I have just visited a group of rehabilitation clinics that fits out people after work accidents. They want a mechanical partial hand prosthesis for right hands that have lost all four fingers at the knuckles and part of the thumb. It gives back four fingers to grip with. The rest of the thumb is covered, not replaced.

Most wearers go back to building sites, farms and workshops. They make a few hundred grips a day, in sweat, rain and grit, and rinse the hand under a tap. Nobody will charge a battery.

- Numbers: about 100 a year, each made to a scan of the wearer's limb.
- Limb: knuckles are about 22 mm apart, and the wrist is about 65 by 40 mm. The wrist must stay free, and only something soft may touch the skin.
- Size and mass: fingers 75 to 110 mm from knuckle to tip; the whole hand at most 450 g.
- Use: the wearer bends each finger by pushing it against a table or thigh. It must hold within 10 degrees of where it was left, up to at least 70 degrees at the knuckle. Once unloaded, it lets go at a touch, and there must also be a way that leaves the other hand free. It then straightens by itself, palm up or palm down.
- Loads in use, on one finger: 66 N at the tip, 200 N halfway between its two outer joints, 200 N sideways near the tip.
- A finger and its mounting must not break under 1,100 N hooked 26 mm out from the knuckle centre, or 1,330 N pulling along the finger.
- Service: a clinic must be able to exchange a damaged finger with hand tools and keep the part that fits the limb.

This is a premium product. Reliability counts for more than the last bit of cost, but it isn't a blank cheque.

The maker is a small workshop for orthopaedic precision parts. It can neither print metal nor laminate fibre.

## Design

**What the loads do to a knuckle**

I start with finger lengths, because they set every lever. With 90 mm for the index, 95 for middle and ring and 87 for the little finger, I stay well inside 75 to 110 mm. Two proximal lengths (42 and 44.5 mm), two middle (24 and 26.5) and two distal (21 and 24) make all four.

About the knuckle of a long finger, 66 N at the tip gives 66 x 95 = 6.3 N m. 200 N halfway along the middle segment gives 200 x 57.75 = 11.6 N m. The hook load gives 1,100 x 26 = 28.6 N m and so sizes the lock. Sideways, 200 N at 90.5 mm makes 18.1 N m, which tries to twist the finger off its mount.

A friction joint would hold at any angle. At a radius of 16.5 mm it needs 1.7 kN of friction, or nearly 12 kN of clamping at a coefficient of 0.15, and nobody pushes that shut with a thigh. So each finger gets a ratchet. Nine teeth at 9 degrees, with the straight position, give ten holding places up to 81 degrees.

**A knuckle without a pin**

A hinge pin through the knuckle centre is the simple choice, but it takes the place where I want the return spring and the mounting. I use a curved track instead. The base of the finger wraps round two rails of 16.5 mm outer radius and turns about a centre that is left free. The track is 11 mm wide. The finger bears on short pads, with 0.04 mm of play on rim and flanks, where they are ground, and 0.12 mm under the rails, where no grinding wheel reaches.

The teeth, about 2.6 mm apart and 1 mm deep, lie in two rows in the rim. The pawl is the rear end of a button lever and works in compression toward its pin. Its line of force passes about 10 mm from the knuckle centre, so the hook load puts 28.6 / 0.0102 = 2.8 kN into it. Two arms 1.7 mm wide with 1.5 mm faces see 2,800 / 5.1 = 550 MPa. That calls for hardened steel, as do hundreds of grips a day in grit. The tooth faces lean so that load draws the pawl in by 9 degrees. The price is that a loaded finger can't be released until the wearer eases it.

**Three joints, one lock**

A ratchet in each joint would mean three settings per finger. I lock only the knuckle and couple the rest. A first link runs from the track to a lug under the middle segment, and a second from the proximal segment's nose to a lug under the distal one. At 90 degrees of knuckle the long finger's middle joint bends 99 degrees and its end joint 68.

The second link is the delicate piece. On the index finger's first tooth its line passes 5.4 mm from the end joint, so a tip load of 66 N pulls it with 66 x 24 / 5.4 = 290 N. It must arch 2.4 mm over the return spring, and in a bar of 1.5 x 2.4 mm that makes 290 x 2.4 / 1.44 + 290 / 3.6 = about 560 MPa. The inside of its 5 mm bend sees some 650 MPa. Full-hard 301 spring strip yields near 965 MPa and bears that; annealed stainless would not. Both links are laser cut and reamed. The first link's pins turn in holes of 2.05 mm, with 0.05 mm of play each; 0.1 mm each would cost the middle joint 1.4 degrees instead of 0.7.

**Letting go with no hand free**

The button on the finger's back lifts the pawl against a spring of under 1 N. For the other way I use the last step of travel. A small prop under a peg on the lever has its toe in a channel of the track. At 90 degrees the channel's end swings the prop upright, where it holds the pawl off the teeth; at full extension the other end knocks it down again. So 81 to 90 degrees can't be used for holding, and a wearer who squeezes a very thin object may trip the release.

Straightening has to work palm down. The moving parts weigh about 45 g by my estimate, centred some 47 mm out: 0.45 N x 47 = 21 N mm. Small springs in the two outer joints give 5 to 18 N mm each, too little to rely on, so a larger torsion spring sits inside the track on a nylon arbor. Its 1.1 mm wire, 15 mm mean diameter and 6.7 turns give 0.75 N mm per degree: 50 N mm straight, with 67 degrees of preload, and 118 fully bent.

**Steel fingers, light mounts**

Titanium fingers would save mass, but titanium galls on a slide and isn't hard enough for a ratchet. Segments, tracks and levers are investment cast in 420 stainless and hardened. At 200 proximal segments a year of each length, casting with a ceramic core gives closed shapes with 1.2 mm walls that milling can't reach. It asks for open cavities, which also drain. Stock is left where pads, teeth, pawls and seats are ground.

The pivots are binding posts in hard-anodised 7075-T6: a barrel turned to 4.93 mm, or 4.96 once anodised, in a 5 mm bore, and a screw. Over their heads a finger is 17.5 mm wide, which suits knuckles 22 mm apart.

Every finger stands on the same bracket, milled from 7075-T6; steel would cost nearly three times its mass. The track has two soles between kerbs and a cross key on the floors of two forks. These carry most of the twisting, so four M2 screws needn't carry it alone. Two M3 bolts hold the bracket in the shell. Under the hook load the far one pulls roughly 28.6 / 0.0172 = 1.7 kN, or 330 MPa in titanium, if the pocket's walls take the cross force.

**Fitting the limb**

One stiff piece against the skin would chafe, and it couldn't pass over the thumb and still close on the wrist. So a 1.5 mm silicone socket grips the limb, and a rigid shell goes over it. Without laminating, the shell is sintered in PA12 from the same scan, and the brackets' pockets are placed to align each finger. Nylon needs thickness, so it is hollow round the knuckles and along the back, between an inner skin of 1 mm and an outer one of 1.2 to 2.3 mm, and solid in the palm. Two titanium anchors moulded into the silicone take M5 screws through the shell.

All screws but the pivots' are bought, as are washers, dowels and coiled spring pins. There are no cables or hoses.

**Putting it together**

Into the proximal segment go pawl spring, lever and pin. With the button held down, the track runs into its slot; prop and first link follow. Then come the second link, the middle and distal segments with their springs and posts, and last the knuckle spring and arbor. The finger is now a unit. Brackets are waxed, bedded in epoxy that is kept out of their holes, and bolted from the wrist side, fingers pushed on and screwed, and the socket is folded in and fastened. To exchange a finger, the clinic undoes four screws: the palm pair with the finger straight, the back pair with it bent. A knuckle jammed near straight or near full bend keeps one pair covered, and a bonded bracket would hold on: even at 5 MPa, the 180 mm² of its back make 180 x 5 = 900 N. Waxed, it only sits in its bed, so such a finger comes out with its bracket once the socket and two bolts are out.

**Check against the brief**

- Finger length: met, 87 to 95 mm.
- Holding: to be tested at the knuckle, missed at both outer joints. The knuckle has 9 degree steps up to 81 degrees, and play may add about one more, so it is only just within 10. The middle joint turns up to 1.4 times as far, and its link's pins add 0.1 mm of play at 8.4 mm, or 0.7 degrees, so it can fall back by 10 x 1.4 + 0.7, or about 15. The teeth must come down to 5 degrees, which makes 6 x 1.4 + 0.7 = 9.1 there, to be measured on a finger; being smaller, the teeth have to be worked out afresh for the hook load. The end joint turns up to 1.17 times as far as the knuckle, with 2.6 degrees of play: 14.3 now and 9.6 with finer teeth. That leaves too little for the play of the pivots' posts in their bores, so the second link needs closer holes too.
- Mass: my sum of the pieces is about 400 g, under 450; to be weighed.
- 66 N at the tip: to be tested. The second link limits it. I estimate that the limb will tolerate only about 35 N per tip in a lasting four-finger grip.
- 200 N on the middle segment and 200 N sideways: to be tested.
- 1,100 N hook: missed. I estimate that the nylon reaches its strength at the shell's edges near 1 kN. The pawl's 550 MPa are well under the 1,300 or so at which hardened 420 yields; the lever's pin, the rails and the bracket's forks have yet to be worked out. The shell's edges must grow thicker until they clear 1,100 N by calculation and on a test pull, at some cost in mass.
- 1,330 N pull: missed for the whole hand, because the two anchors in silicone won't bear it; finger, bracket and shell are to be tested. The socket's grip limits what the whole hand lifts. I doubt that a limb this short could bear 1,330 N, so I ask the buyer whether that pull may end at the shell. Socket and anchors must still hold the daily 200 N on a bent finger, with a closer socket if a test shows it slipping, and wider flanges under more silicone if it tears.
- Setting by a push, release and self-straightening, palm up and palm down: to be tested, also with grit in the slide and thin objects in the grip. If these trip the release, its last step must be stiffer.
- Wear at a few hundred grips a day: to be tested. The fatigue of links and springs has to be worked out first.
- Wet use: not shown. Cavities drain and the aluminium is anodised, but hardened 420 can pit in sweat, and the hand needs rinsing after that as after salt water. A soak in artificial sweat must show that this is enough, or the steel must be a more resistant grade.
- Soft contact, covered thumb, no battery: met, with at least 1.2 mm of silicone under everything hard. Free wrist: the shell ends over 10 mm short of the socket's soft edge; the wrist's movement is to be tried on wearers.
- Exchange of a finger: met, four screws as long as its knuckle still turns. If damage has jammed it over a pair, there are four as well: the socket's two, then the bracket's two bolts. The price of the wax is that the shell has to bear its loads without the bond, and it must be tested that way.
- Cost: not costed; quotes must settle it before release.

**Where a grip can still give way**

The model below has none of the changes that are still open: finer teeth, closer holes for the second link, thicker shell edges, and a closer socket, wider flanges, another steel or a stiffer last step if the tests ask for them. The shell's edges and the proof of the socket hold up its release, because a failure there drops the load. So do the finer teeth and the closer holes, which the brief can't do without.

design.py (build123d, millimetres) builds the pieces and their assembly, and ends with product, the parts list, where each made piece names the folder of its shop programs. Its other words: bodies: what moves as one, the first standing still; joins: how the copies of a body hold; order: each copy with the way it comes from, and how far; show: about six seconds of the product at work; stands: false if it is held, hung or bolted down; mounted: what a wall, door or bench holds; in_place: wound, tied or threaded where it sits; yearly: how many are made in a year; spec: the ratings, loads, sizes and flows of such a product; drives: what moves each axis. Part 1 of 2:

FILE: design.py
"""Partial hand prosthesis, right hand: four ratcheting steel fingers on a rigid shell over a silicone socket."""
import math
from bisect import bisect
from collections import namedtuple
from functools import cache
from itertools import accumulate

from build123d import *


# Finger pieces are drawn with X toward the tip, Z toward the back of the finger and Y along the pivots.
# Points are (x, z), angles run from X toward Z, and a name that ends in _Y is a distance from the middle plane.

# ---- The four fingers
Size = namedtuple("Size", "name proximal middle")
SHORT, LONG = Size("short", 42, 24), Size("long", 44.5, 26.5)
DISTAL_SHORT, DISTAL_LONG = 21, 24
Finger = namedtuple("Finger", "name knuckle spread roll rise tooth size distal")
FINGERS = [
    Finger("index", (0, 6.5, 47.5), -12.5, 1.5, 16, 3, SHORT, DISTAL_LONG),
    Finger("middle", (-8.5, 26.5, 52.5), -10, 5.5, 21, 3, LONG, DISTAL_LONG),
    Finger("ring", (-6, 49.5, 51.5), -3, 10, 15, 2, LONG, DISTAL_LONG),
    Finger("little", (-4.5, 69, 40.5), -2, 15, 26.5, 2, SHORT, DISTAL_SHORT),
]
FLEXION = 90  # ten locked positions, on the stop at 0 and on teeth to 81; the last step trips the release
TOOTH_PITCH, POSITIONS = 9, 10
WALL, CAST_PLAY, LEAD_IN = 1.2, 0.2, 0.3
TIP_LOAD, MIDDLE_LOAD, SIDE_LOAD = 66, 200, 200  # what one finger bears in use, N
HOOK_LOAD, HOOK_X, TEAR_OUT = 1100, 26, 1330  # what a finger and its mount must not break under, N

# ---- Track
TRACK_R, TRACK_INNER_R, TRACK_Y, TRACK_CORNER, TRACK_EDGE = 16.5, 13.3, 5.5, 1.4, 0.5
TRACK_ENDS = (-141, 57)
RAIL_R, LIP_R, FOOT_Y = 14, 12.75, 4  # oiled rails under both edges
SLIDE_PLAY, LIP_PLAY = 0.04, 0.12  # on their ground faces, and under them, where no wheel reaches and hardening may move them
TOOTH_ROOT_R, PAWL_Y, NOTCH_Y = 15.5, 3.05, 3.7  # the notches take the pawl at either end of its side play
TOOTH_FACE = 70.5  # heading of the face, which draws the pawl in by 9 degrees; the straight finger's pawl rests on the rim
CHANNEL_R = 15.2  # floor of the prop's channel
SLOT_ENDS = (-106, 9)  # slot for the first link and the knuckle spring
DOT_D, DOT_DEPTH, DOT_Y, DOT_ANGLES = 0.9, 0.2, 2.4, range(16, 37, 4)
SCREW_ANGLES, SCREW_Y = (46, -116), 2.25
SCREW_D, SCREW_L, SCREW_HEAD, SCREW_RIM, SCREW_HOLE, SCREW_SUNK = 2, 8, 3.8, 0.3, 2.2, 0.15  # ISO 14581 M2 x 8, six-lobe T6
COUNTERSINK_D = SCREW_HEAD + 2 * (SCREW_RIM + SCREW_SUNK)

# ---- Seat of a track on the bracket. U points midway between the screws, the way the finger comes off, and V across that.
# Two soles lie in channels on the lands, and a cross key stands in two forks: these take most of the moments, and the screws keep the track on.
SEAT_WAY, SEAT_PLAY = sum(SCREW_ANGLES) / 2, 0.05
LAND_V, LAND_U, KERB_V = 11.3, (-1, 4.2), 12.7
LAND_RAMP = (4.5, 20)  # length and slope of a land's lead-in
SOLE_Y, SOLE_U, SOLE_V = 3.9, (-1.5, 5), 12.8  # the ground sides of the soles
KEY_U, KEY_V, KEY_Y, PAD_V, PAD_R, FORK_U = 10, 1.5, 7.6, 3.5, 12.5, 12
KEY_SEAT_U = 10.4  # the key's ends are ground underneath, and stand on the forks' floors
WINDOW_Y, WINDOW_V = 5.8, 8.5
STOP_U, STOP_V = 6.9, (10.2, 12)  # shoulders that the straight finger stands on

# ---- Linkage
PIN_D, FIRST_PIN_D, LEVER_PIN_D = 1.5, 2, 2.5  # of the second link and the prop, the first link, and the lever
PIN_GRIP, PIN_PLAY, FIRST_PLAY = 0.02, 0.1, 0.05  # pressed in, turning, and turning at the first link, whose play the middle joint feels
PIN_HOLE, FIRST_HOLE = PIN_D + PIN_PLAY, FIRST_PIN_D + FIRST_PLAY
LINK_T, LINK_W, EYE_WALL = 1.5, 2.4, 0.95
SLOT_Y, LUG_Y, LUG_R, FIRST_LUG_R = LINK_T / 2 + CAST_PLAY, 2.5, 1.9, 2.2
TRACK_PIN_R, TRACK_PIN_ANGLE = 13, 6
LINK_WAY_Y = 1.35  # the gaps in pawl and floor that the first link swings into are wider than its side play
NOSE_PIN_R, NOSE_PIN_ANGLE = 5.3, 30
MIDDLE_LUG, DISTAL_LUG = (10.4, -7.5), (3, -6.6)  # the links' lugs stand out under their segments, the first by nearly 4 mm, so that a press reaches their pins
LINK_KNEES, LINK_BEND_R = [(3.7, 3.1), (12.5, 0)], 5  # the second link arches over the spring

# ---- Button lever and release prop
LEVER_PIVOT, HUB_R, HUB_Y = (27, 3.3), 2.2, 3.35
PAWL_ANGLE, PAWL_FACE, PAWL_SET = 18, 1.5, 1  # its face is set by the degree that the play takes, and so lies flat under load
BUTTON_X, BUTTON_D, BUTTON_UNDER, BUTTON_TOP, BUTTON_PROUD = 33.2, 6.8, 5.6, 7.4, 0.4
TAIL_X, TAIL_D, BUTTON_PLAY, BUTTON_SWING = 27.6, 2.6, 0.3, 0.7
LIFT_IDLE, LIFT_HELD, LIFT_CREST = -1.5, 11.5, 14.5  # lever angles on the prop's low seat, notch and crest
PEG, PEG_D, PEG_Y = (21.5, 3), 1.8, 4.4
KEEL = (19.5, 0.2)  # the pawl arm reaches down beside the prop's head at every lift, and keeps it under the peg
PROP_PIVOT, PROP_T, PROP_Y, PROP_HUB_R = (21.3, -4.4), 1, 3.4, 1.7
PROP_SWING, PROP_CREST, PROP_SPARE, TOE_L, TOE_R = 22, 12, 4, 5.7, 0.55  # the toe is driven 1 mm past the crest
TOE_W = 1.3  # the toe's square end is too wide to stray into a ratchet notch
PROP_BACK, BACK_STOP_Z = 3, (-1.1, 0.1)  # a lug on the side wall stops it this many degrees behind its low seat
COIL_D, COIL_WIRE, COIL_FREE, COIL_TURNS = 2.4, 0.2, 7.5, 6  # pawl spring, 0.5 to 0.9 N: the finger's springs open it against the button
COIL_SEAT, COIL_TOP, CUP_RIM, CUP_D = 0.45, 6, 2.9, 2.8  # its cup is deeper than its solid length, so the button slides in over it
LEVER_PIN_L, PROP_PIN_L = 12, 14  # spring pins through both walls, which a punch drives out

# ---- Pivots: tongue, fork, binding post and return spring
Pivot = namedtuple("Pivot", "tongue_r tongue_y fork_y rear_leg front_leg")
PIP, DIP = Pivot(5, 5.2, 7, 25, 50), Pivot(4.4, 4.5, 6, 50, 30)
SEAM_X = 3  # the backs of two segments abut here when the finger is straight
CAP_D, CAP_RIM, CAP_H = 11.5, 0.7, 1.7
BORE_D, BARREL_D, END_FLOAT = 5, 4.93, 0.05  # the barrel grows by its hard anodising
KEY_AF, KEY_DEPTH, KEY_MOUTH = 2, 2, 4.2  # socket for a 2 mm hexagon key
POST_THREAD, POST_PITCH, POST_L, PILOT_D, PILOT_L = 3, 0.5, 7, 3.5, 1
COUNTERBORE_D, COUNTERBORE_L, TAP_DEPTH, DRILL_DEPTH = 3.6, 2.6, 8.5, 10
SPRING_R, SPRING_WIRE, SPRING_PITCH, SPRING_TURNS, SPRING_LEG, SPRING_PRELOAD = 3.1, 0.6, 0.62, 8, 5.5, 35  # 5 to 18 N mm, 930 MPa
GAP_R, GAP_Y, GAP_FILLET = 3.75, 3.2, 0.5  # room for the return spring

# ---- Segment bodies: x, half width, underside, back, fullness of the back and of the underside (2 is an ellipse)
BASE_ROWS = [(7, 7.8, -11.8, 12.5, 3.6, 8), (13, 7.75, -10.3, 11.6, 3.4, 7), (19, 7.6, -8.8, 10.1, 3.1, 5.5),
             (25, 7.2, -7.8, 8.2, 2.7, 4.5), (31, 6.95, -7.2, 7.2, 2.6, 3.8), (37, 6.9, -7, 7.1, 2.6, 3.6)]
NOSE_ROW = (6.8, -7, 7.1, 2.7, 3.6)
FACET_Y, HOLLOW_Y = 7.5, 5.9  # a flat on each flank, which runs out to a point, and the inside of that wall
CHEEK_ENDS, CHEEK_BLEND = (-8.8, 6.1), 1.5  # heights between which the base wraps round the rails
LINK_SLOT_X = 25.8  # behind the first link's slot the floor closes the section
# It bears on the rails on ground pads between these angles: under them, over them, and beside them
LIP_PADS, ROOF_PADS = ((-23, -13), (6, 14), (14, 22)), ((-40, -30), (-4, 4), (30, 40))
FLANK_PADS, FLANK_PAD_R = ((-34, -27), (23, 31)), 15.7
BASE_ENDS, BASE_RELIEF = (-37, 42.5), 0.25  # its edges are blunt, and stand clear of teeth and screw heads
MIDDLE_ROWS = [(SEAM_X, 6.8, -6, 6.4, 3.2, 3), (8, 6.2, -6.1, 5.8, 2.9, 3.2), (14, 5.5, -5.6, 5.1, 2.7, 3.2), (20, 5.6, -5.3, 5.1, 2.8, 3.2)]
KNUCKLE_ROW = (5.85, -5.1, 5.5, 3.2, 3)
RIDGE_ROWS = [(4.6, 2.6, 3, 7.3, 2.6, 2), (8, 2.5, 2.5, 7.2, 2.6, 2), (12, 2.2, 2.2, 5.9, 2.4, 2), (16, 1.7, 2, 4.6, 2.2, 2)]
DISTAL_ROWS = [(SEAM_X, 5.8, -4.8, 5, 3.8, 3.4), (8, 5.3, -4.5, 4.3, 3.4, 3), (13, 5.1, -4.5, 4.1, 3.4, 2.8)]
TIP_ROWS = [(-5.5, 5, -4.4, 4.1, 3.4, 2.7), (-2.2, 4.4, -2.9, 4.1, 3.4, 2.6), (0, 3.1, 0.5, 3.9, 3.2, 2.4)]  # x from the tip
HOLLOW_END = (-2.4, 4.4, -3.05, 4.1, 3.4, 2.6)
NAIL_L, NAIL_W, NAIL_PROUD = 9, 7, 0.35
DRAIN_D, DRAIN_X = 1.6, -6.6  # lets water out of the hollow tip

# ---- Bracket: one standard station for each finger of any hand. Only its pocket in the shell is placed to suit the wearer.
BRACKET_WAY, BRACKET_BACK, BRACKET_HALF, BRACKET_CORNER = 14, 8.6, 10.5, 1  # heading from U by which it leaves its pocket; its back, and half its height
SHOULDERS = (-3.7, 2.4)  # along that heading, where the palm's and the back's kerbs rise from it
CHEEK_HOLE_R, CHEEK_ROOT_R = 5.5, 2
MOUTH_Y = 4.6  # the bars are cut back between the cheeks; the round corners lead the soles in
BAR_GAP, BAR_GAP_Y, BAR_GAP_R, GLUE_LINE = 4.4, 5.5, 2.2, 0.2
BOLT_D, BOLT_PITCH, BOLT_L, BOLT_HOLE, BOLT_OFFSET, BOLT_GRIP = 3, 0.5, 8, 3.4, 7.7, 4.2
BOLT_TAPPED, BOLT_DRILLED, BOLT_SUNK = 4, 5, 14
WASHER_D, WASHER_HOLE, WASHER_T = 9, 3.2, 0.8  # ISO 7093 M3

# ---- Knuckle spring, on an arbor in the track: a cast finger is too heavy for its joints' springs alone. 50 to 117 N mm, 950 MPa
KNUCKLE_R, KNUCKLE_WIRE, KNUCKLE_PITCH, KNUCKLE_TURNS, KNUCKLE_PRELOAD = 7.5, 1.1, 1.15, 7, 67
LONG_ROOT, CRANK, LONG_LEG, KNEE_R = 41, (3.8, 8), 12.4, 1.7  # the long leg is cranked to the middle, and bears under the prop's pin
SHORT_LEG, COIL_START_Y = 9, 3.9  # the short leg bears on a pad of the track
ARM_Y, ARM_R, SQUARE = (4.5, 5.7), (3.2, 1.5), 3
ARBOR_R, ARBOR_END_Y, ARBOR_WALL, ARBOR_FLANGE_R = 6.5, -4.8, 0.8, 7.4
ARBOR_BEVEL = 0.5  # the flange clears the round corners of the bracket's window

# ---- Limb. Each bone is a tapered rod from (x, y, z, radius) to (x, y, z, radius); the skin is drawn smoothly over them.
PALM = [((-1, 4, 48, 10.5), (91, 26, 50, 10)), ((-11, 27, 53, 8.5), (84, 35, 53, 9)),
        ((-5, 49, 55, 9), (77, 46, 61, 11)), ((-5, 71.5, 39.5, 11.5), (74, 56, 54, 12))]
THUMB = [((19, -19, 24, 14), (49, -1, 28, 15)), ((36, -5, 29, 12.5), (99, 20, 39, 16.5)), ((13, -6, 44, 6.5), (36, 3, 45, 7))]
CROWN = [((41, 55, 59, 5.5), (53, 55, 62, 6))]
HEEL = [((32, 72.5, 36.5, 9.5), (78, 50, 42, 12)), ((52, 18, 34, 10), (90, 35, 36, 12))]
PADS = [((6, 14, 39, 1.5), (30, 18, 42, 1.5)), ((0, 37, 45, 3), (30, 37, 45, 3)), ((-2, 69.5, 36, 7.5), HEEL[0][0])]  # of the palm
BLEND, HAND_MIDDLE, HAND_TILT = 5, (35, 25, 48), 25
# What is left of the palm's bones and pads
STUMP = [((32, 12, 48.5, 9), (91, 26, 48, 9)), ((19, 29.5, 52.5, 7), (84, 35, 51, 8)),
         ((24, 48, 56, 8.5), (78, 46, 58, 9)), ((26, 66, 45, 10.5), (74, 56, 53.5, 11.5))]
STUMP_PADS = [((22, 18, 38, 2), PADS[0][1]), ((15, 32, 42, 2), (19, 52, 40, 2)), ((19.5, 70, 33, 6.5), PADS[2][1])]
WRIST = [((76, 48, 67, 5), (92, 36, 58, 5))]  # its back
WEB = [((12, -13, 40, 3.5), (36, 2, 45, 7.5))]  # between thumb and palm
SOCKET_WALL, SHELL_GAP, SHELL_WALL = 1.5, 0.1, 2.1
# The nylon is thickened across the palm, over one anchor and along both edges, and thinned at the thumb: two ends, by how much, how wide
THICKER = [((24, 20, 30), (18, 64, 25), 2, 14), ((30, 0, 58), (60, 21, 68), 2.3, 15), ((55, 73, 59), (43, 80, 31), 2, 12),
           ((26, -3, 57), (38, 1, 58), 0.7, 9), ((0, -10, 36), (5, -3, 30), -1.6, 6)]
# Round the knuckles and along the back it is hollow between two skins, inside these (x, y); the outer one is thicker over the pockets
HOLLOW_PLAN = [(-30, -20), (2, -20), (8, -9), (18, -7), (21, 14), (34, 14), (45, 7), (54, 11), (55, 19), (53, 34), (38, 44), (38, 66), (20, 68),
               (18, 95), (-30, 95)]
SKIN, INNER_SKIN, THICKER_SKIN = 1.2, 1, [((6, 16, 65), (0, 54, 68), 1.1, 17)]
# The palm and the wall over the amputated end stay solid: from this x back, inside these (y, z)
SOLID = [(-5, [(-20, 10), (69, 10), (66, 30), (48, 47), (20, 47), (2, 34), (-20, 34)]),
         (6, [(0, 20), (66, 20), (66, 39), (50, 53), (22, 53), (8, 58), (-1, 53)])]
LINTEL, LINTEL_Y = (-5, 7, 9), 15  # it ties a trough's sides to the back: its ends along the pocket, and its underside
WEB_YS, WEB_X = (22, 33, 44, 55), 12  # webs join the skins from this x back
# Powder is blown out, and water drains, through each bracket's cheeks and through a vent in the inner skin of each room
VENT_D, VENTS = 4.5, [(11, 17, 59), (49, 15, 64), (50, 28, 67), (43, 37, 69), (35, 49, 69), (35, 60, 67), (15, 78, 40)]
WELL = (12, 6, 3)  # in the pocket's floor, between the bracket's bars: width, height and depth
BUILD_UP, BUILD_UP_R = 2.7, 17  # the silicone is built up outward round each anchor, and the shell is hollowed to suit
FLARE, FLARE_W, END_RELIEF, END_RELIEF_R = 0.5, 3, 2, 26  # the shell lifts off the socket at its edge, and off the amputated end
CUFF_AT, CUFF_WAY = (94, 42, 47), (0.83, 0.55, 0.05)  # plane of the wrist opening
TRIM_BACK = [(5, -15, 44), (12, -14.5, 51), (22, -11, 53), (34, -6, 54.5), (47, -1.5, 55.5), (58, 3, 57), (66, 8, 60), (71, 14, 64),
             (72.5, 23, 70), (68.5, 32, 74), (63, 43, 77)]
TRIM_PALM = [(60, 56, 76), (60, 68, 65), (54, 77, 51), (46, 81, 36), (41, 68, 23), (41, 50, 34), (39, 33, 37), (31, 19, 31), (20, 7, 29),
             (9, -1.5, 31), (4, -8.5, 36)]
TROUGH_Y, TROUGH_U, TROUGH_CORNER = 7.8, (-1.5, -5.2), (1.5, 4.5)  # troughs end at these U on the back and in the palm
RIM_R, RIM_PROUD = 1, 0.7  # the shell's edge stands up behind each track
SHELL_SCREWS = [(63, 21, 71), (50, 54.5, 76)]
SHELL_THREAD, SHELL_PITCH, SHELL_SCREW_L, SHELL_HOLE = 5, 0.8, 6, 7.1
BUTTON_HEADS = {3: (5.7, 1.65, 2), 5: (9.5, 2.75, 3)}  # ISO 7380: head, its height and its key
ANCHOR_D, BARREL_L, COLLAR_D, COLLAR_L, FLANGE_D, FLANGE_T = 7, 3.8, 9, 3.1, 16, 0.6
CLAMPED, SPOT_FACE = 4, 10  # the shell between collar and screw head
HEAD_PAD_D = BUTTON_HEADS[SHELL_THREAD][0]  # a flat pad under each head makes the curved shell up to that thickness
FLANGE_HOLES, FLANGE_HOLE_D, FLANGE_HOLE_R = 8, 2, 6

LOW = (Align.CENTER, Align.CENTER, Align.MIN)
HIGH = (Align.CENTER, Align.CENTER, Align.MAX)


# ---- Plane geometry of the mechanism
def polar(r, angle, start=(0, 0)):
    return start[0] + r * math.cos(math.radians(angle)), start[1] + r * math.sin(math.radians(angle))


def heading(a, b):
    return math.degrees(math.atan2(b[1] - a[1], b[0] - a[0]))


def turned(point, angle, about=(0, 0)):
    return polar(math.dist(point, about), heading(about, point) + angle, about)


def ahead(point, x):
    return point[0] + x, point[1]


def tangent(centre, r, point, side):
    """Heading from a circle's centre to where a line from point touches it, on the left (1) or right (-1)."""
    return heading(centre, point) + side * math.degrees(math.acos(r / math.dist(centre, point)))


def coupled(pin, length, lug, flexion):
    """How far the next joint bends when a segment bends: its link runs from pin, behind the segment, to lug on the next one."""
    pin_now, reach, crank = turned(pin, flexion), math.dist(pin, ahead(lug, length)), math.hypot(*lug)
    span = math.dist(pin_now, (length, 0))
    corner = math.degrees(math.acos((span**2 + crank**2 - reach**2) / (2 * span * crank)))
    return heading((0, 0), lug) - heading(pin_now, (length, 0)) + 180 - corner


TRACK_PIN = polar(TRACK_PIN_R, TRACK_PIN_ANGLE)
NOSE_PIN = polar(NOSE_PIN_R, NOSE_PIN_ANGLE)
TOOTH_ROOT = polar(TOOTH_ROOT_R, PAWL_ANGLE)
TOE = polar(TOE_L, heading(PROP_PIVOT, (0, 0)) + PROP_SWING / 2, PROP_PIVOT)
TOE_HALF_ANGLE = math.degrees(math.asin((TOE_R + 0.2) / math.hypot(*TOE)))  # the channel's ends meet the toe on its flanks
CHANNEL_ENDS = (heading((0, 0), turned(TOE, -PROP_SWING, PROP_PIVOT)) - TOE_HALF_ANGLE - FLEXION, heading((0, 0), TOE) + TOE_HALF_ANGLE)
PROP_SLOT = (-PROP_Y - PROP_T - CAST_PLAY, -PROP_Y + CAST_PLAY)
SEAT, SEAT_VIEW = Rot(0, -SEAT_WAY, 0), Rot(0, 0, SEAT_WAY)


def leg(slope, way, offset=0.0, length=SPRING_LEG):
    """Root and tip of a return spring's leg, which leaves the top of the coil forward (way 1) or back (-1) and slopes down."""
    root = polar(SPRING_R + offset, 90 - way * slope)
    return root, polar(length, 90 - way * (90 + slope), root)


# ---- Sketches and bodies that several pieces share
def outline(*points):
    with BuildSketch() as sketch:
        Polygon(*points, align=None)
    return sketch.sketch


def block(x0, x1, z0, z1):
    with BuildSketch() as sketch:
        with Locations(((x0 + x1) / 2, (z0 + z1) / 2)):
            Rectangle(abs(x1 - x0), abs(z1 - z0))
    return sketch.sketch


def disc(r, at=(0, 0)):
    with BuildSketch() as sketch:
        with Locations(at):
            Circle(r)
    return sketch.sketch


def band(inner, outer, start, end):
    """A part of a ring about the origin."""
    with BuildSketch() as sketch:
        with BuildLine():
            for r in (inner, outer):
                CenterArc((0, 0), r, start, end - start)
            for angle in (start, end):
                Line(polar(inner, angle), polar(outer, angle))
        make_face()
    return sketch.sketch


def drop(a, ra, b, rb):
    """Two circles joined by their tangents."""
    way, lean = heading(a, b), math.degrees(math.acos((ra - rb) / math.dist(a, b)))
    with BuildSketch() as sketch:
        with BuildLine():
            ThreePointArc(polar(ra, way + lean, a), polar(-ra, way, a), polar(ra, way - lean, a))
            ThreePointArc(polar(rb, way + lean, b), polar(rb, way, b), polar(rb, way - lean, b))
            for angle in (way + lean, way - lean):
                Line(polar(ra, angle, a), polar(rb, angle, b))
        make_face()
    return sketch.sketch


def between(sketch, y0, y1, mode=Mode.ADD):
    """Extrudes a side view from y0 to y1."""
    extrude(Plane.XZ.offset(-y0) * sketch, amount=y1 - y0, dir=(0, 1, 0), mode=mode)


def across(sketch, y, mode=Mode.ADD):
    """Extrudes a side view to y on both sides of the middle plane."""
    between(sketch, -y, y, mode)


def on_both_sides(sketch, y0, y1, mode=Mode.ADD):
    """Extrudes a side view from y0 to y1, left and right."""
    between(sketch, -y1, -y0, mode)
    between(sketch, y0, y1, mode)


def flat_at(point, y, angle=0):
    """Stands a flat or round piece across the finger: its z = 0 face at y, its Z toward -Y."""
    return Pos(point[0], y, point[1]) * Rot(0, -angle, 0) * Rot(90, 0, 0)


def wheel(r, at, y0, y1):
    """A disc from y0 to y1, with a lead-in on both edges."""
    with BuildPart() as part:
        between(disc(r, at), y0, y1)
        chamfer(part.edges().filter_by(GeomType.CIRCLE), LEAD_IN)
    return part.part


CrossHole = namedtuple("CrossHole", "d at mouth")  # mouth: y of the countersunk end


def cross_holes(holes):
    for d, at, mouth in holes:
        with Locations(Plane((at[0], mouth, at[1]), z_dir=(0, mouth, 0))):
            Cylinder(d / 2, 2 * abs(mouth) + 2, align=HIGH, mode=Mode.SUBTRACT)
            with Locations((0, 0, -LEAD_IN)):
                Cone(d / 2, d / 2 + 2 * LEAD_IN, 2 * LEAD_IN, align=LOW, mode=Mode.SUBTRACT)


def ring_through(points):
    return Wire([Edge.make_spline(points, periodic=True, parameters=list(range(len(points) + 1)))])


def body(rows, wall=0.0):
    """A smooth solid along X through rows; with wall, the room inside it."""
    rings = []
    for x, half, under, back, *fullness in rows:
        points = []
        for k in range(24):
            c, s = polar(1, 15 * k - 82.5)
            n = fullness[s < 0]
            r = (abs(c) ** n + abs(s) ** n) ** (-1 / n)
            z = (back - wall if s > 0 else -under - wall) * r * s if under < -3 else (back + under + (back - under) * r * s) / 2
            points.append(Vector(x, (half - wall) * r * c, z))
        rings.append(ring_through(points))
    return Solid.make_loft(rings)


def spring_gap(pivot, reach, open_front=False):
    """The room between a tongue's two lugs: the coil, and all that lies under its legs."""
    root, tip = leg(pivot.rear_leg, -1, SPRING_WIRE / 2, reach)
    with BuildPart() as gap:
        with BuildSketch() as side_view:
            Circle(GAP_R)
            Polygon(root, tip, (tip[0], -12), (12, -12), *leg(pivot.front_leg, 1, SPRING_WIRE / 2 + CAST_PLAY, 10)[::-1], align=None)
            if open_front:
                Polygon((0, 0), (9, -3), (9, GAP_R), (0, GAP_R), align=None)
        across(side_view.sketch, GAP_Y)
        fillet(gap.faces().filter_by(Axis.Y).edges(), GAP_FILLET)
    return gap.part


def ledge(slope, way):
    """Side view of the bar that the end of a return spring's leg lifts."""
    corners = ((0, 4.5), (0, SPRING_LEG + 0.6), (WALL, SPRING_LEG + 0.6), (WALL, 4.5))
    return outline(*[leg(slope, way, SPRING_WIRE / 2 + up, length)[1] for up, length in corners][::way])


def fork(pivot, lug, lug_r, root):
    """Adds the round cheeks of a fork, and the lug for its link under it."""
    for side in (-1, 1):
        add(wheel(CAP_D / 2, (0, 0), *sorted((side * (pivot.tongue_y + CAST_PLAY), side * pivot.fork_y))))
    across(drop(root, lug_r + 1, lug, lug_r), LUG_Y)


def fork_recess(x):
    """Side view of the step in a segment's flank that the next segment's cheek lies in."""
    r = CAP_D / 2 + CAST_PLAY
    return drop((x, 0), r, (x + CAP_D, 0), r + 3)


def radial(angle, r, y=0):
    """A place on the track's circle, with Z pointing outward."""
    return Rot(0, 90 - angle, 0) * Pos(0, y, r)


def screw_places(r):
    return [radial(angle, r, y) for angle in SCREW_ANGLES for y in (-SCREW_Y, SCREW_Y)]


def key_view(v):
    return block(KEY_U, PAD_R + 1, -v, v) & disc(PAD_R)


def arm_view():
    return drop((0, 0), ARM_R[0], (KEY_U + 0.5, 0), ARM_R[1])


@cache
def track_blank(stock=0):
    """Stock is left on the rails and their stops, the soles and the key."""
    sole, foot_y = LAND_V + SEAT_PLAY - stock, FOOT_Y + stock
    with BuildPart() as track:
        across(band(LAND_V - 1, TRACK_R + stock, *TRACK_ENDS), TRACK_Y + stock)
        fillet([e for e in track.edges().filter_by(GeomType.LINE) if abs(e.center().Y) > 1], TRACK_CORNER + 1.5 * stock)
        fillet(track.faces().sort_by(SortBy.AREA)[-1].edges(), TRACK_EDGE)
        # Underside, with a flat sole at each end
        across(SEAT_VIEW * ((disc(TRACK_INNER_R) & block(-9, 20, -sole, sole)) + block(-9, LAND_U[0], -LIP_R, 0)), TRACK_Y + 1, Mode.SUBTRACT)
        # Rebates under the rails; their palm ends stop the finger at full flexion
        stop = Rot(0, 0, -FLEXION) * block(0, 20, -20, CHEEK_ENDS[0] + stock)
        on_both_sides(band(LAND_V - 1, RAIL_R - stock, TRACK_ENDS[0], TRACK_ENDS[1] + 5) - stop, foot_y, TRACK_Y + 1, Mode.SUBTRACT)
        # Lug for the first link's pin, cross key with its side pads, and the arm for the spring's arbor
        across(disc(FIRST_LUG_R, TRACK_PIN), foot_y)
        on_both_sides(SEAT_VIEW * block(KEY_U, RAIL_R, -PAD_V, PAD_V), SLOT_Y, foot_y)
        on_both_sides(SEAT_VIEW * key_view(PAD_V), foot_y, WINDOW_Y - SEAT_PLAY + stock)
        on_both_sides(SEAT_VIEW * key_view(KEY_V - SEAT_PLAY + stock), foot_y, KEY_Y)
        between(SEAT_VIEW * (arm_view() - block(-SQUARE / 2, SQUARE / 2, -SQUARE / 2, SQUARE / 2)), *ARM_Y)
    return track.part


def notch_angles():
    return [-k * TOOTH_PITCH for k in range(1, POSITIONS)]


@cache
def track_room(stock=0):
    """Two rows of ratchet notches, the link's slot between them and the prop's channel; stock is left on the teeth's faces."""
    notch = Pos(TOOTH_ROOT) * Rot(0, 0, TOOTH_FACE - 90) * outline((stock, 0), (2.4, 0), (stock, 2.6))
    with BuildPart() as room:
        across(band(KEY_U - 1, TRACK_R + 1, *SLOT_ENDS) + disc(FIRST_LUG_R + 0.05, TRACK_PIN), SLOT_Y)
        for angle in notch_angles():
            on_both_sides(Rot(0, 0, angle) * notch, SLOT_Y, NOTCH_Y)
        between(band(CHANNEL_R, TRACK_R + 1, *CHANNEL_ENDS), *PROP_SLOT)
        # The pads are bevelled for the crank of the spring's leg
        bevel = outline((KEY_U - 0.5, -SLOT_Y - 2.3), (KEY_U + 2, -SLOT_Y + 0.2), (KEY_U + 2, SLOT_Y - 0.2), (KEY_U - 0.5, SLOT_Y + 2.3))
        extrude(SEAT * bevel, amount=PAD_V + 0.2, both=True)
    return room.part


def dot_places(r):
    return [radial(angle, r, y) for angle in DOT_ANGLES for y in (-DOT_Y, DOT_Y)]


def make_track():
    with BuildPart() as track:
        add(track_blank())
        add(track_room(), mode=Mode.SUBTRACT)
        on_both_sides(SEAT_VIEW * block(*SOLE_U, -SOLE_V, SOLE_V), SOLE_Y, FOOT_Y, Mode.SUBTRACT)
        on_both_sides(SEAT_VIEW * block(0, KEY_SEAT_U, -PAD_V, PAD_V), WINDOW_Y - SEAT_PLAY, KEY_Y, Mode.SUBTRACT)
        across(disc(FIRST_HOLE / 2, TRACK_PIN), TRACK_Y, Mode.SUBTRACT)  # its groove in the rail leads the pin in
        with Locations(*screw_places(TRACK_R + 0.1)):
            CounterSinkHole(SCREW_HOLE / 2, COUNTERSINK_D / 2 + 0.1, depth=6, counter_sink_angle=90)
        with Locations(*dot_places(TRACK_R - DOT_DEPTH)):
            Cone(0, DOT_D, 2 * DOT_DEPTH, align=LOW, mode=Mode.SUBTRACT)
    return track.part


def make_arbor():
    """Carries the knuckle spring on the track's arm."""
    half = SQUARE / 2 - 0.1
    with BuildPart() as arbor:
        add(wheel(ARBOR_R, (0, 0), ARBOR_END_Y - ARBOR_WALL, ARM_Y[0]))
        between(block(-half, half, -half, half), *ARM_Y)
        chamfer(arbor.faces().sort_by(Axis.Y)[-1].edges(), LEAD_IN)
        between(disc(ARBOR_FLANGE_R), ARBOR_END_Y - ARBOR_WALL, ARBOR_END_Y)
        chamfer(arbor.faces().sort_by(Axis.Y)[0].edges(), ARBOR_BEVEL)
        between(disc(ARBOR_R - ARBOR_WALL), ARBOR_END_Y - 1, ARM_Y[0] - WALL, Mode.SUBTRACT)
    return arbor.part


# ---- Proximal segment
@cache
def proximal_skin(size):
    return body([*BASE_ROWS, (size.proximal + SEAM_X, *NOSE_ROW)])


def base_view(r, stock):
    """Side view of the concave base. Its cheeks reach down past the rails, and their back corners stand on the bracket when the finger is straight."""
    cheeks = (block(0, 20, CHEEK_ENDS[0] - stock, CHEEK_ENDS[1]) & SEAT_VIEW * block(STOP_U - stock, 20, -20, 20)) - disc(LIP_R - stock)
    with BuildSketch() as sketch:
        add(disc(r) - cheeks)
        fillet(sketch.vertices().sort_by_distance((r, CHEEK_ENDS[1]))[0], CHEEK_BLEND)
    return sketch.sketch


@cache
def proximal_blank(size, stock=0):
    x, nose_pin, play = size.proximal, ahead(NOSE_PIN, size.proximal), SLIDE_PLAY - stock
    with BuildPart() as part:
        add(proximal_skin(size))
        on_both_sides(block(0, x, -20, 20), FACET_Y, 9, Mode.SUBTRACT)
        across(base_view(TRACK_R + play, stock) + band(TRACK_R - 1, 22, BASE_ENDS[1], 90) + band(TRACK_R + play, 22, -90, BASE_ENDS[0]), 9, Mode.SUBTRACT)
        if stock:  # it is left on the cheeks and in the T-slot only
            on_both_sides(base_view(TRACK_R + SLIDE_PLAY, stock), TRACK_Y + play, 9, Mode.SUBTRACT)
        # Throat that the middle segment folds into, and the tongue
        across(outline((x - 7.2, -1.2), (x - 8.6, -9), (x + 9, -9), (x + 9, -1.2)), 9, Mode.SUBTRACT)
        on_both_sides(fork_recess(x), PIP.tongue_y, 9, Mode.SUBTRACT)
        add(wheel(PIP.tongue_r, (x, 0), -PIP.tongue_y, PIP.tongue_y))
        # Crest for the second link's pin
        across(drop((x + 1, 3.4), 3.4, nose_pin, LUG_R - 0.1), LUG_Y)
        on_both_sides(disc(PIN_HOLE / 2 + 0.45, nose_pin), LUG_Y, 9, Mode.SUBTRACT)
    return part.part


def button_outline(play=0.0):
    return drop((TAIL_X, 0), TAIL_D / 2 + play, (BUTTON_X, 0), BUTTON_D / 2 + play)


@cache
def proximal_room(size, stock=0):
    x, play = size.proximal, SLIDE_PLAY - stock
    shelf, shelf_end = BUTTON_X - CUP_D / 2 - WALL - CAST_PLAY, BUTTON_X + WALL
    over_leg = [ahead(leg(PIP.rear_leg, -1, SPRING_WIRE / 2 + up, length)[1], x)
                for up, length in ((0, SPRING_LEG + 0.3), (0, 3.5), (WALL, 3.5), (WALL, SPRING_LEG + 0.8))]
    with BuildPart() as room:
        add(body([*BASE_ROWS, (x + SEAM_X, *NOSE_ROW)], WALL))
        across(block(0, x + SEAM_X - 2.4, -20, 20) - disc(TRACK_R - 0.5), HOLLOW_Y, Mode.INTERSECT)
        # Sides of the tongue; a shelf with the pawl spring's cup, which runs on as a ledge over the return spring's leg
        on_both_sides(disc(CAP_D / 2 + CAST_PLAY + WALL, (x, 0)), PIP.tongue_y - 1.5, 9, Mode.SUBTRACT)
        on_both_sides(disc(GAP_R + 0.1, (x, 0)), GAP_Y - 0.1, 9, Mode.SUBTRACT)
        across(outline((shelf, COIL_SEAT), (shelf, COIL_SEAT - WALL + 0.3), (shelf + 1.2, COIL_SEAT - WALL), (over_leg[0][0], COIL_SEAT - WALL),
                       *over_leg, (shelf_end, COIL_SEAT)), 9, Mode.SUBTRACT)
        with Locations((BUTTON_X, 0, COIL_SEAT)):
            Cylinder(CUP_D / 2 + WALL, CUP_RIM - COIL_SEAT, align=LOW, mode=Mode.SUBTRACT)
            Cylinder(CUP_D / 2, CUP_RIM, align=LOW)
            Cylinder(DRAIN_D / 2, 2 * WALL, align=HIGH)
        # Bosses beside the lever's hub and for the prop's pin, and a pad that keeps the prop's head under its peg
        on_both_sides(drop(LEVER_PIVOT, HUB_R, (LEVER_PIVOT[0], 8), HUB_R), HUB_Y + CAST_PLAY, 9, Mode.SUBTRACT)
        across(drop(PROP_PIVOT, PROP_HUB_R, (PROP_PIVOT[0], -9), 0.4), 9, Mode.SUBTRACT)
        between(drop(PROP_PIVOT, WALL, (PEG[0], 0.5), 0.9), -9, PROP_SLOT[0], Mode.SUBTRACT)
        # Curved T-slot for the rails; the middle pads of its roof stand on bosses of the side walls
        on_both_sides(band(RAIL_R, TRACK_R + 2, *ROOF_PADS[1]), -PROP_SLOT[0], 9, Mode.SUBTRACT)
        slot = band(RAIL_R - BASE_RELIEF, TRACK_R + CAST_PLAY, -50, 50) - [band(LIP_R, RAIL_R - LIP_PLAY + stock, *ends) for ends in LIP_PADS]
        across(slot - [band(TRACK_R + play, TRACK_R + 1, *ends) for ends in ROOF_PADS], TRACK_Y - TRACK_EDGE)
        on_both_sides(slot, TRACK_Y - TRACK_EDGE, TRACK_Y + play)
        on_both_sides(slot - [band(LIP_R, FLANK_PAD_R, *ends) for ends in FLANK_PADS], TRACK_Y - TRACK_EDGE, TRACK_Y + CAST_PLAY)
        across(band(9, RAIL_R + 1, -50, 35), FOOT_Y + CAST_PLAY)
        across(band(RAIL_R, TRACK_R + BASE_RELIEF, -50, 50), NOTCH_Y + 0.1)
        between(back_stop(), -9, -HUB_Y - CAST_PLAY, Mode.SUBTRACT)  # it ends clear of the lever's way in
        # Slots for the knuckle spring's leg, both links and the prop; room for the return spring
        across(Pos(PROP_PIVOT) * outline((-2, -3.2), (2, -2.6), (2, 2), (-2, 2)), LINK_WAY_Y)
        across(block(LINK_SLOT_X, x - 5, -13, -2), LINK_WAY_Y)
        across(outline((x, 0), (x + 9, -1), (x + 9, 5.8), (x, 5.4)), SLOT_Y)
        between(block(PROP_PIVOT[0] - 3.3, PROP_PIVOT[0] + 5.4, -13, -2), *PROP_SLOT)
        add(Pos(x, 0, 0) * spring_gap(PIP, 3))
        across(block(x, x + 9, -2, 0.6), GAP_Y - 0.15)
        across(block(x - 13, x - 5, -9, -4), LUG_Y + 0.3)
        # Button window, drawn out as far as the button swings forward
        r = BUTTON_D / 2 + BUTTON_PLAY
        extrude(Plane.XY.offset(CUP_RIM + CAST_PLAY) * (button_outline(BUTTON_PLAY) + drop((BUTTON_X, 0), r, (BUTTON_X + BUTTON_SWING, 0), r)), amount=7.5)
    return room.part


def proximal_holes(size):
    return [CrossHole(BORE_D, (size.proximal, 0), PIP.tongue_y), CrossHole(PIN_HOLE, ahead(NOSE_PIN, size.proximal), LUG_Y),
            CrossHole(LEVER_PIN_D, LEVER_PIVOT, -6.8), CrossHole(PIN_D, PROP_PIVOT, -7.4)]


def make_proximal(size):
    with BuildPart() as part:
        add(proximal_blank(size))
        add(proximal_room(size), mode=Mode.SUBTRACT)
        cross_holes(proximal_holes(size))
    return part.part


# ---- Middle segment
def middle_rows(size):
    return [*MIDDLE_ROWS, (size.middle + SEAM_X, *KNUCKLE_ROW)]


@cache
def middle_blank(size):
    x = size.middle
    with BuildPart() as part:
        add(body(middle_rows(size)))
        add(body(RIDGE_ROWS))
        fork(PIP, MIDDLE_LUG, FIRST_LUG_R, (MIDDLE_LUG[0], -4))
        across(outline((x - 2.3, -3.5), (x - 6.5, -6.4), (x + 9, -6.4), (x + 9, 0), (x, 0)), 9, Mode.SUBTRACT)
        on_both_sides(fork_recess(x), DIP.tongue_y, 9, Mode.SUBTRACT)
        add(wheel(DIP.tongue_r, (x, 0), -DIP.tongue_y, DIP.tongue_y))
    return part.part


@cache
def middle_room(size):
    x = size.middle
    with BuildPart() as room:
        # Hollow, crossed by a ledge for each return spring's leg; its floor is thick over the lug
        add(body(middle_rows(size), WALL))
        across(block(0, x - 1, -4.4, 9) - ledge(PIP.front_leg, 1) - Pos(x, 0) * ledge(DIP.rear_leg, -1), PIP.tongue_y - 0.3, Mode.INTERSECT)
        on_both_sides(disc(CAP_D / 2 + CAST_PLAY + WALL, (x, 0)), GAP_Y - 0.1, 9, Mode.SUBTRACT)
        across(disc(PIP.tongue_r + 0.25), PIP.tongue_y + CAST_PLAY)
        across(band(2, NOSE_PIN_R + LUG_R + 0.2, 0, 90) + outline((0, 4), (RIDGE_ROWS[0][0] + 0.2, 4), (RIDGE_ROWS[0][0] + 0.2, 9), (0, 9)), LUG_Y + CAST_PLAY)
        # Slots for both links, room for the end joint's spring
        across(outline((2, 9), (8.4, 9), (8.4, 6), (10.2, 5.05), (12.2, 3.7), (x - 2, -1), (x - 2, -11), (2, -11)), SLOT_Y)
        add(Pos(x, 0, 0) * spring_gap(DIP, 11, open_front=True))
    return room.part


def middle_holes(size):
    return [CrossHole(BORE_D, (0, 0), PIP.fork_y), CrossHole(BORE_D, (size.middle, 0), -DIP.tongue_y), CrossHole(FIRST_HOLE, MIDDLE_LUG, LUG_Y)]


def make_middle(size):
    with BuildPart() as part:
        add(middle_blank(size))
        add(middle_room(size), mode=Mode.SUBTRACT)
        cross_holes(middle_holes(size))
    return part.part


# ---- Distal segment
def distal_rows(length):
    return [*DISTAL_ROWS, *[(length + x, *rest) for x, *rest in TIP_ROWS]]


@cache
def distal_blank(length):
    tip = body(distal_rows(length))
    with BuildPart() as nail:
        with BuildSketch(Plane.XY.offset(2.6)):
            with Locations((length - 0.4 - NAIL_L / 2, 0)):
                RectangleRounded(NAIL_L, NAIL_W, 2.8)
        extrude(amount=3)
        add(Pos(0, 0, NAIL_PROUD) * tip, mode=Mode.INTERSECT)
    with BuildPart() as part:
        add(tip)
        add(nail.part)
        fork(DIP, DISTAL_LUG, LUG_R, (7, -3))
    return part.part


@cache
def distal_room(length):
    with BuildPart() as room:
        # Hollow to the tip, crossed by a ledge for the return spring's leg; its floor is thick over the lug
        add(body([*distal_rows(length)[:-2], (length + HOLLOW_END[0], *HOLLOW_END[1:])], WALL))
        across(block(0, length, -9, 9) - block(0, 7.5, -9, -2.6) - ledge(DIP.front_leg, 1), DIP.tongue_y - 0.2, Mode.INTERSECT)
        across(disc(DIP.tongue_r + 0.25), DIP.tongue_y + CAST_PLAY)
        across(outline((0, -3), (DISTAL_LUG[0] + 2.1, -4.8), (11, -4.8), (11, -10), (0, -10)), SLOT_Y)
    return room.part


DISTAL_HOLES = [CrossHole(BORE_D, (0, 0), -DIP.fork_y), CrossHole(PIN_HOLE, DISTAL_LUG, LUG_Y)]


def make_distal(length):
    with BuildPart() as part:
        add(distal_blank(length))
        add(distal_room(length), mode=Mode.SUBTRACT)
        cross_holes(DISTAL_HOLES)
        with Locations((length + DRAIN_X, 0, 0)):
            Cylinder(DRAIN_D / 2, 6, align=HIGH, mode=Mode.SUBTRACT)
    return part.part


# ---- Button lever, drawn about the knuckle centre with its pawl in a notch
PAWL_EDGE = polar(0.03, TOOTH_FACE, TOOTH_ROOT)
LEVER_HOLE = CrossHole(LEVER_PIN_D + PIN_PLAY, LEVER_PIVOT, -HUB_Y)


@cache
def lever_blank(stock=0):
    """Stock is left on the pawl's face."""
    (x, z), edge = LEVER_PIVOT, polar(-stock, TOOTH_FACE - 86, PAWL_EDGE)
    with BuildPart() as lever:
        # Button, which follows the back of the segment
        extrude(Plane.XY.offset(BUTTON_UNDER) * button_outline(), amount=BUTTON_TOP - BUTTON_UNDER)
        add(Pos(0, 0, BUTTON_PROUD) * proximal_skin(LONG), mode=Mode.INTERSECT)
        across(outline((x - 0.3, z), (x + 1.9, z - 0.6), (x + 3.2, BUTTON_UNDER + 0.3), (x - 0.3, BUTTON_UNDER + 0.3)), WALL)
        add(wheel(HUB_R, LEVER_PIVOT, -HUB_Y, HUB_Y))
        # Two pawl arms astride the first link, and the peg that the prop lifts
        arm = outline(edge, polar(3, TOOTH_FACE - 86, PAWL_EDGE), KEEL, (x, z - 1.3), (x, z + 1.5),
                      polar(PAWL_FACE, TOOTH_FACE - PAWL_SET, edge))
        on_both_sides(arm, LINK_WAY_Y, PAWL_Y)
        between(disc(PEG_D / 2, PEG), -PEG_Y, -PAWL_Y)
    return lever.part


def spring_seat():
    """The recess under the button for the pawl spring's end."""
    with BuildPart() as recess:
        with Locations((BUTTON_X, 0, COIL_TOP)):
            Cylinder(CUP_D / 2, COIL_FREE, align=HIGH)
    return recess.part


def make_lever():
    with BuildPart() as lever:
        add(lever_blank())
        add(spring_seat(), mode=Mode.SUBTRACT)
        cross_holes([LEVER_HOLE])
    return lever.part


# ---- Flat pieces, drawn as they lie on the sheet
def peg_on_prop(swing, lift):
    """Where the lever's peg lies on the prop, from the prop's pivot."""
    x, z = turned(PEG, -lift, LEVER_PIVOT)
    return turned((x - PROP_PIVOT[0], z - PROP_PIVOT[1]), swing)

def beside(peg, angle, more=0.0):
    return polar(PEG_D / 2 + more, heading((0, 0), peg) + angle, peg)


PROP_HEEL = (beside(peg_on_prop(PROP_SWING + PROP_SPARE, LIFT_HELD), 130, 0.2), (-1.2, 0))  # the rear edge of its head


def back_stop():
    """Side view of the lug that the prop's rear edge leans on when the button has lifted the peg off it."""
    edge = [turned(point, PROP_BACK) for point in PROP_HEEL]
    return (Pos(PROP_PIVOT) * outline(*edge[::-1], (-9, 9), (-9, 0)) & block(0, PEG[0], *BACK_STOP_Z)) - disc(TRACK_R + BASE_RELIEF)


def make_prop():
    """The toe runs in the track's channel. The head is a cam: a low seat, a ramp, and a long fall behind the crest; both seats have travel to spare."""
    r, toe = PEG_D / 2, (TOE[0] - PROP_PIVOT[0], TOE[1] - PROP_PIVOT[1])
    first, idle, top, held = (peg_on_prop(*at) for at in ((-PROP_SPARE, LIFT_IDLE), (0, LIFT_IDLE), (PROP_CREST, LIFT_CREST), (PROP_SWING + PROP_SPARE, LIFT_HELD)))
    crest = beside(top, 180)
    with BuildPart() as prop:
        with BuildSketch():
            add(drop((0, 0), PROP_HUB_R, toe, TOE_R))
            add(Rot(0, 0, heading((0, 0), toe)) * block(0, TOE_L + TOE_R, -TOE_W / 2, TOE_W / 2))
            Polygon((1.2, 0), beside(first, -110, 0.5), first, idle, polar(r, tangent(idle, r, crest, 1), idle), crest,
                    polar(r, tangent(held, r, crest, -1), held), held, *PROP_HEEL, align=None)
            add([drop(first, r, idle, r), disc(r, held)], mode=Mode.SUBTRACT)
        extrude(amount=PROP_T)
        with Locations((0, 0, PROP_T)):
            CounterSinkHole(PIN_HOLE / 2, PIN_D / 2 + LEAD_IN, counter_sink_angle=90)
    return prop.part


def first_link_length(size):
    return math.dist(TRACK_PIN, ahead(MIDDLE_LUG, size.proximal))


def second_link_length(size):
    return math.dist(NOSE_PIN, ahead(DISTAL_LUG, size.middle))


def link(length, pin_d, knees=()):
    with BuildLine() as middle_line:
        if knees:
            FilletPolyline((0, 0), *knees, (length, 0), radius=LINK_BEND_R)
        else:
            Line((0, 0), (length, 0))
    with BuildPart() as bar:
        with BuildSketch():
            SlotArc(middle_line.wire(), LINK_W)
            with Locations((0, 0), (length, 0)):
                Circle(pin_d / 2 + EYE_WALL)
        extrude(amount=LINK_T)
        with Locations(*[Plane((x, 0, 0), z_dir=(0, 0, -1)) for x in (0, length)]):
            CounterSinkHole((pin_d - PIN_GRIP) / 2, pin_d / 2 + LEAD_IN, counter_sink_angle=90)
    return bar.part


def make_first_link(size):
    return link(first_link_length(size), FIRST_PIN_D)


def make_second_link(size):
    return link(second_link_length(size), PIN_D, LINK_KNEES)


# ---- Binding posts; the face under the head is z = 0
CAP_DOME_R = ((CAP_D / 2) ** 2 + (CAP_H - CAP_RIM) ** 2) / (2 * (CAP_H - CAP_RIM))


def headed(*shank):
    """Half section of a domed head, on a shank given as (r, z) from the head down."""
    with BuildSketch(Plane.XZ) as sketch:
        with BuildLine():
            Polyline((CAP_D / 2, CAP_RIM), (CAP_D / 2, 0), *shank, (0, shank[-1][1]), (0, CAP_H))
            RadiusArc((0, CAP_H), (CAP_D / 2, CAP_RIM), CAP_DOME_R)
        make_face()
    return sketch.sketch


def barrel_length(pivot):
    return 2 * (pivot.fork_y + END_FLOAT)


def make_barrel(pivot):
    r, length = BARREL_D / 2, barrel_length(pivot)
    with BuildPart() as barrel:
        revolve(headed((r, 0), (r, 0.3 - length), (r - 0.3, -length)), Axis.Z)
        with Locations((0, 0, -length)):
            Cylinder(POST_THREAD / 2, TAP_DEPTH, align=LOW, mode=Mode.SUBTRACT)
            Cylinder((POST_THREAD - POST_PITCH) / 2, DRILL_DEPTH, align=LOW, mode=Mode.SUBTRACT)
            Cylinder(COUNTERBORE_D / 2, COUNTERBORE_L, align=LOW, mode=Mode.SUBTRACT)
    return barrel.part


def make_pivot_screw():
    pilot, r = PILOT_D / 2, POST_THREAD / 2
    with BuildPart() as screw:
        revolve(headed((pilot, 0), (pilot, -PILOT_L), (r, -PILOT_L), (r, 0.4 - POST_L), (r - 0.4, -POST_L)), Axis.Z)
        with BuildSketch(Plane.XY.offset(CAP_H)):
            RegularPolygon(KEY_AF / 2, 6, major_radius=False)
        extrude(amount=-KEY_DEPTH, mode=Mode.SUBTRACT)
        with Locations((0, 0, CAP_H - KEY_DEPTH)):
            Cone(0, KEY_AF / 2, KEY_AF / 2 * math.tan(math.radians(20)), align=HIGH, mode=Mode.SUBTRACT)
        with Locations((0, 0, CAP_H)):
            Cone(0, KEY_MOUTH / 2, KEY_MOUTH / 2 * math.tan(math.radians(30)), align=HIGH, mode=Mode.SUBTRACT)
    return screw.part


# ---- Springs
def bends(finger):
    """Flexion of the knuckle, the middle joint and the end joint."""
    knuckle = finger.tooth * TOOTH_PITCH
    middle = coupled(TRACK_PIN, finger.size.proximal, MIDDLE_LUG, knuckle)
    return knuckle, middle, coupled(NOSE_PIN, finger.size.middle, DISTAL_LUG, middle)


def spring_angle(tooth):
    """Angle wound between the legs of a return spring beyond its whole turns, in a finger that stands on that tooth."""
    return round(PIP.rear_leg + PIP.front_leg + coupled(TRACK_PIN, LONG.proximal, MIDDLE_LUG, tooth * TOOTH_PITCH))


def spring_points(tooth):
    """Rear tip, rear root, front root and front tip of the wire."""
    angle = spring_angle(tooth)
    y = SPRING_PITCH * (SPRING_TURNS + angle / 360) / 2
    return [Vector(x, way * y, z) for way in (-1, 1) for x, z in leg(angle / 2, way)[::way]]


def wound_wire(wire_d, r, pitch, angle, first_leg, last_leg):
    """A coil about Y, wound through that angle from the end of the first leg to the start of the last."""
    root = first_leg[-1]
    axis = Plane(origin=(0, root.Y, 0), x_dir=(root.X, 0, root.Z), z_dir=(0, last_leg[0].Y - root.Y, 0))
    helix = axis * Edge.make_helix(pitch, pitch * angle / 360, r, lefthand=axis.y_dir.dot(root - first_leg[-2]) < 0)
    count = round(angle / 90)
    quarter_turns = [helix.trim(k / count, (k + 1) / count) for k in range(count)]
    with BuildLine() as legs:
        for points in (first_leg, last_leg):
            FilletPolyline(*points, radius=KNEE_R) if len(points) > 2 else Line(*points)
    with BuildPart() as spring:
        with BuildSketch(Plane(origin=first_leg[0], z_dir=first_leg[1] - first_leg[0])):
            Circle(wire_d / 2)
        sweep(path=Wire([*legs.edges(), *quarter_turns]))
    return spring.part


def make_return_spring(tooth):
    points = spring_points(tooth)
    return wound_wire(SPRING_WIRE, SPRING_R, SPRING_PITCH, 360 * SPRING_TURNS + spring_angle(tooth), points[:2], points[2:])


def knuckle_wire(tooth):
    """The long leg from its tip to its root, the short one from its root to its tip, and the angle wound between them."""
    flexion, r = tooth * TOOTH_PITCH, KNUCKLE_WIRE / 2
    short_angle = SEAT_WAY + tangent((0, 0), KNUCKLE_R + r, (KEY_U, PAD_V), -1)
    wound = 360 * KNUCKLE_TURNS + short_angle - LONG_ROOT + flexion
    root, short_root, y = polar(KNUCKLE_R, LONG_ROOT), polar(KNUCKLE_R, short_angle), COIL_START_Y - KNUCKLE_PITCH * wound / 360
    elbow, knee = (polar(length, LONG_ROOT - 90, root) for length in CRANK)
    tip = polar(LONG_LEG, tangent(PROP_PIVOT, PIN_D / 2 + r, knee, 1) + 90, knee)
    long_leg = [Vector(x, side, z).rotate(Axis.Y, flexion) for (x, z), side in ((tip, 0), (knee, 0), (elbow, y), (root, y))]
    return long_leg, [Vector(x, COIL_START_Y, z) for x, z in (short_root, polar(SHORT_LEG, short_angle + 90, short_root))], wound


def make_knuckle_spring(tooth):
    long_leg, short_leg, wound = knuckle_wire(tooth)
    return wound_wire(KNUCKLE_WIRE, KNUCKLE_R, KNUCKLE_PITCH, wound, long_leg, short_leg)


def make_pawl_spring():
    with BuildPart() as spring:
        with BuildSketch():
            Circle(COIL_D / 2)
            Circle(COIL_D / 2 - COIL_WIRE, mode=Mode.SUBTRACT)
        extrude(amount=COIL_TOP - COIL_SEAT)
    return spring.part


def station(finger):
    return Pos(finger.knuckle) * Rot(0, 0, 180 - finger.spread) * Rot(finger.roll, 0, 0) * Rot(0, -finger.rise, 0)


SEATS = [station(finger) * SEAT for finger in FINGERS]
POCKET, POCKET_VIEW = Rot(0, -BRACKET_WAY, 0), Rot(0, 0, BRACKET_WAY)
POCKET_FLOOR = Plane(POCKET * Plane.YZ.offset(-BRACKET_BACK).location)


def bracket_back(grown=0.0):
    """Side view of what lies in the shell's pocket."""
    with BuildSketch() as sketch:
        add(block(-BRACKET_BACK, BRACKET_HALF, -BRACKET_HALF - grown, BRACKET_HALF + grown))
        fillet(sketch.vertices().group_by(Axis.X)[0], BRACKET_CORNER)
    return POCKET_VIEW * sketch.sketch


def bracket_view():
    """Side view of a cheek: round in front, with a kerb on each side of what lies in the pocket."""
    with BuildSketch() as sketch:
        add(disc(PAD_R) & block(-20, FORK_U, -20, 20))
        Polygon((LAND_U[0], 0), (STOP_U, 0), (STOP_U, STOP_V[1]), (LAND_U[1], KERB_V), (LAND_U[0], KERB_V), align=None)
        add([POCKET_VIEW * block(-20, x, 0, 20 * side) for x, side in zip(SHOULDERS, (-1, 1))], mode=Mode.SUBTRACT)
        add(bracket_back() & block(-20, LAND_U[1], -20, 20))
    return sketch.sketch


def land_line(side):
    """Side view of a land, from behind its shoulder out over its lead-in."""
    edge = (LAND_U[1] - LEAD_IN, side * LAND_V)
    return [(LAND_U[0], side * LAND_V), edge, polar(LAND_RAMP[0], -side * LAND_RAMP[1], edge)]


def channel_view(side):
    line = land_line(side)
    return outline(*[*line, (line[-1][0], 20 * side), (line[0][0], 20 * side)][::side])


def bracket_window():
    """The room for the knuckle spring."""
    with BuildPart() as room:
        across(disc(WINDOW_V) + block(0, 20, -WINDOW_V, WINDOW_V), WINDOW_Y)
        fillet(room.faces().filter_by(Axis.Y).edges(), CHEEK_ROOT_R)
    return room.part


def bracket_holes():
    return [SEAT.inverse() * place for place in screw_places(LAND_V / math.sin(math.radians(SCREW_ANGLES[0] - SEAT_WAY)))]


def bolt_places(behind=0.0):
    """Places on the two bolts' axes, that far behind the bracket's back, with Z toward the wrist."""
    return [POCKET * Pos(-BRACKET_BACK - behind, 0, side * BOLT_OFFSET) * Rot(0, -90, 0) for side in (-1, 1)]


def make_bracket():
    """Two cheeks with forks, and two bars with lands, kerbs and stops."""
    drill_r, front = (BOLT_D - BOLT_PITCH) / 2, LAND_U[1]
    flare = lambda half: outline((FORK_U - LEAD_IN, -half), (FORK_U, -half - LEAD_IN), (FORK_U, half + LEAD_IN), (FORK_U - LEAD_IN, half))
    with BuildPart() as bracket:
        across(bracket_view() - disc(CHEEK_HOLE_R), KEY_Y)
        # Window, which opens through the back between the bars
        add(bracket_window(), mode=Mode.SUBTRACT)
        with BuildSketch(POCKET_FLOOR):
            RectangleRounded(2 * BAR_GAP_Y, 2 * BAR_GAP, BAR_GAP_R)
        extrude(amount=BRACKET_BACK, mode=Mode.SUBTRACT)
        # Channels between the kerbs, and their mouths
        for side in (-1, 1):
            across(channel_view(side), SOLE_Y + SEAT_PLAY, Mode.SUBTRACT)
        with BuildSketch():
            with Locations((front + FORK_U, 0)):
                RectangleRounded(2 * FORK_U, 2 * MOUTH_Y, CHEEK_ROOT_R)
        extrude(amount=KERB_V, both=True, mode=Mode.SUBTRACT)
        # Stops, and the forks with their lead-ins
        across(block(STOP_U, 20, STOP_V[0] - LEAD_IN, 20) + block(KEY_SEAT_U, 20, -KEY_V, KEY_V) + flare(KEY_V), KEY_Y, Mode.SUBTRACT)
        extrude(flare(WINDOW_Y), amount=WINDOW_V, both=True, mode=Mode.SUBTRACT)
        with Locations(*bracket_holes()):
            Cylinder(SCREW_D / 2, SCREW_L, mode=Mode.SUBTRACT)
        with Locations(*bolt_places()):
            Cylinder(BOLT_D / 2, BOLT_TAPPED, align=HIGH, mode=Mode.SUBTRACT)
            Cylinder(drill_r, BOLT_DRILLED, align=HIGH, mode=Mode.SUBTRACT)
            with Locations((0, 0, -BOLT_DRILLED)):
                Cone(0, drill_r, 0.6 * drill_r, align=HIGH, mode=Mode.SUBTRACT)
    return bracket.part


# ---- Socket and shell
def bones(palm, others):
    """The limb's rods, with one more between each two of the palm."""
    mean = lambda a, b: tuple((u + v) / 2 for u, v in zip(a, b))
    rods = []
    for a, b in palm + [(mean(a[0], b[0]), mean(a[1], b[1])) for a, b in zip(palm, palm[1:])] + others + THUMB[:2] + HEEL:
        length = math.dist(a[:3], b[:3])
        rods.append((*a, *((v - u) / length for u, v in zip(a, b)), length))
    return tuple(rods)


HAND, LIMB = bones(PALM, PADS + CROWN + THUMB[2:]), bones(STUMP, STUMP_PADS + WRIST + WEB)
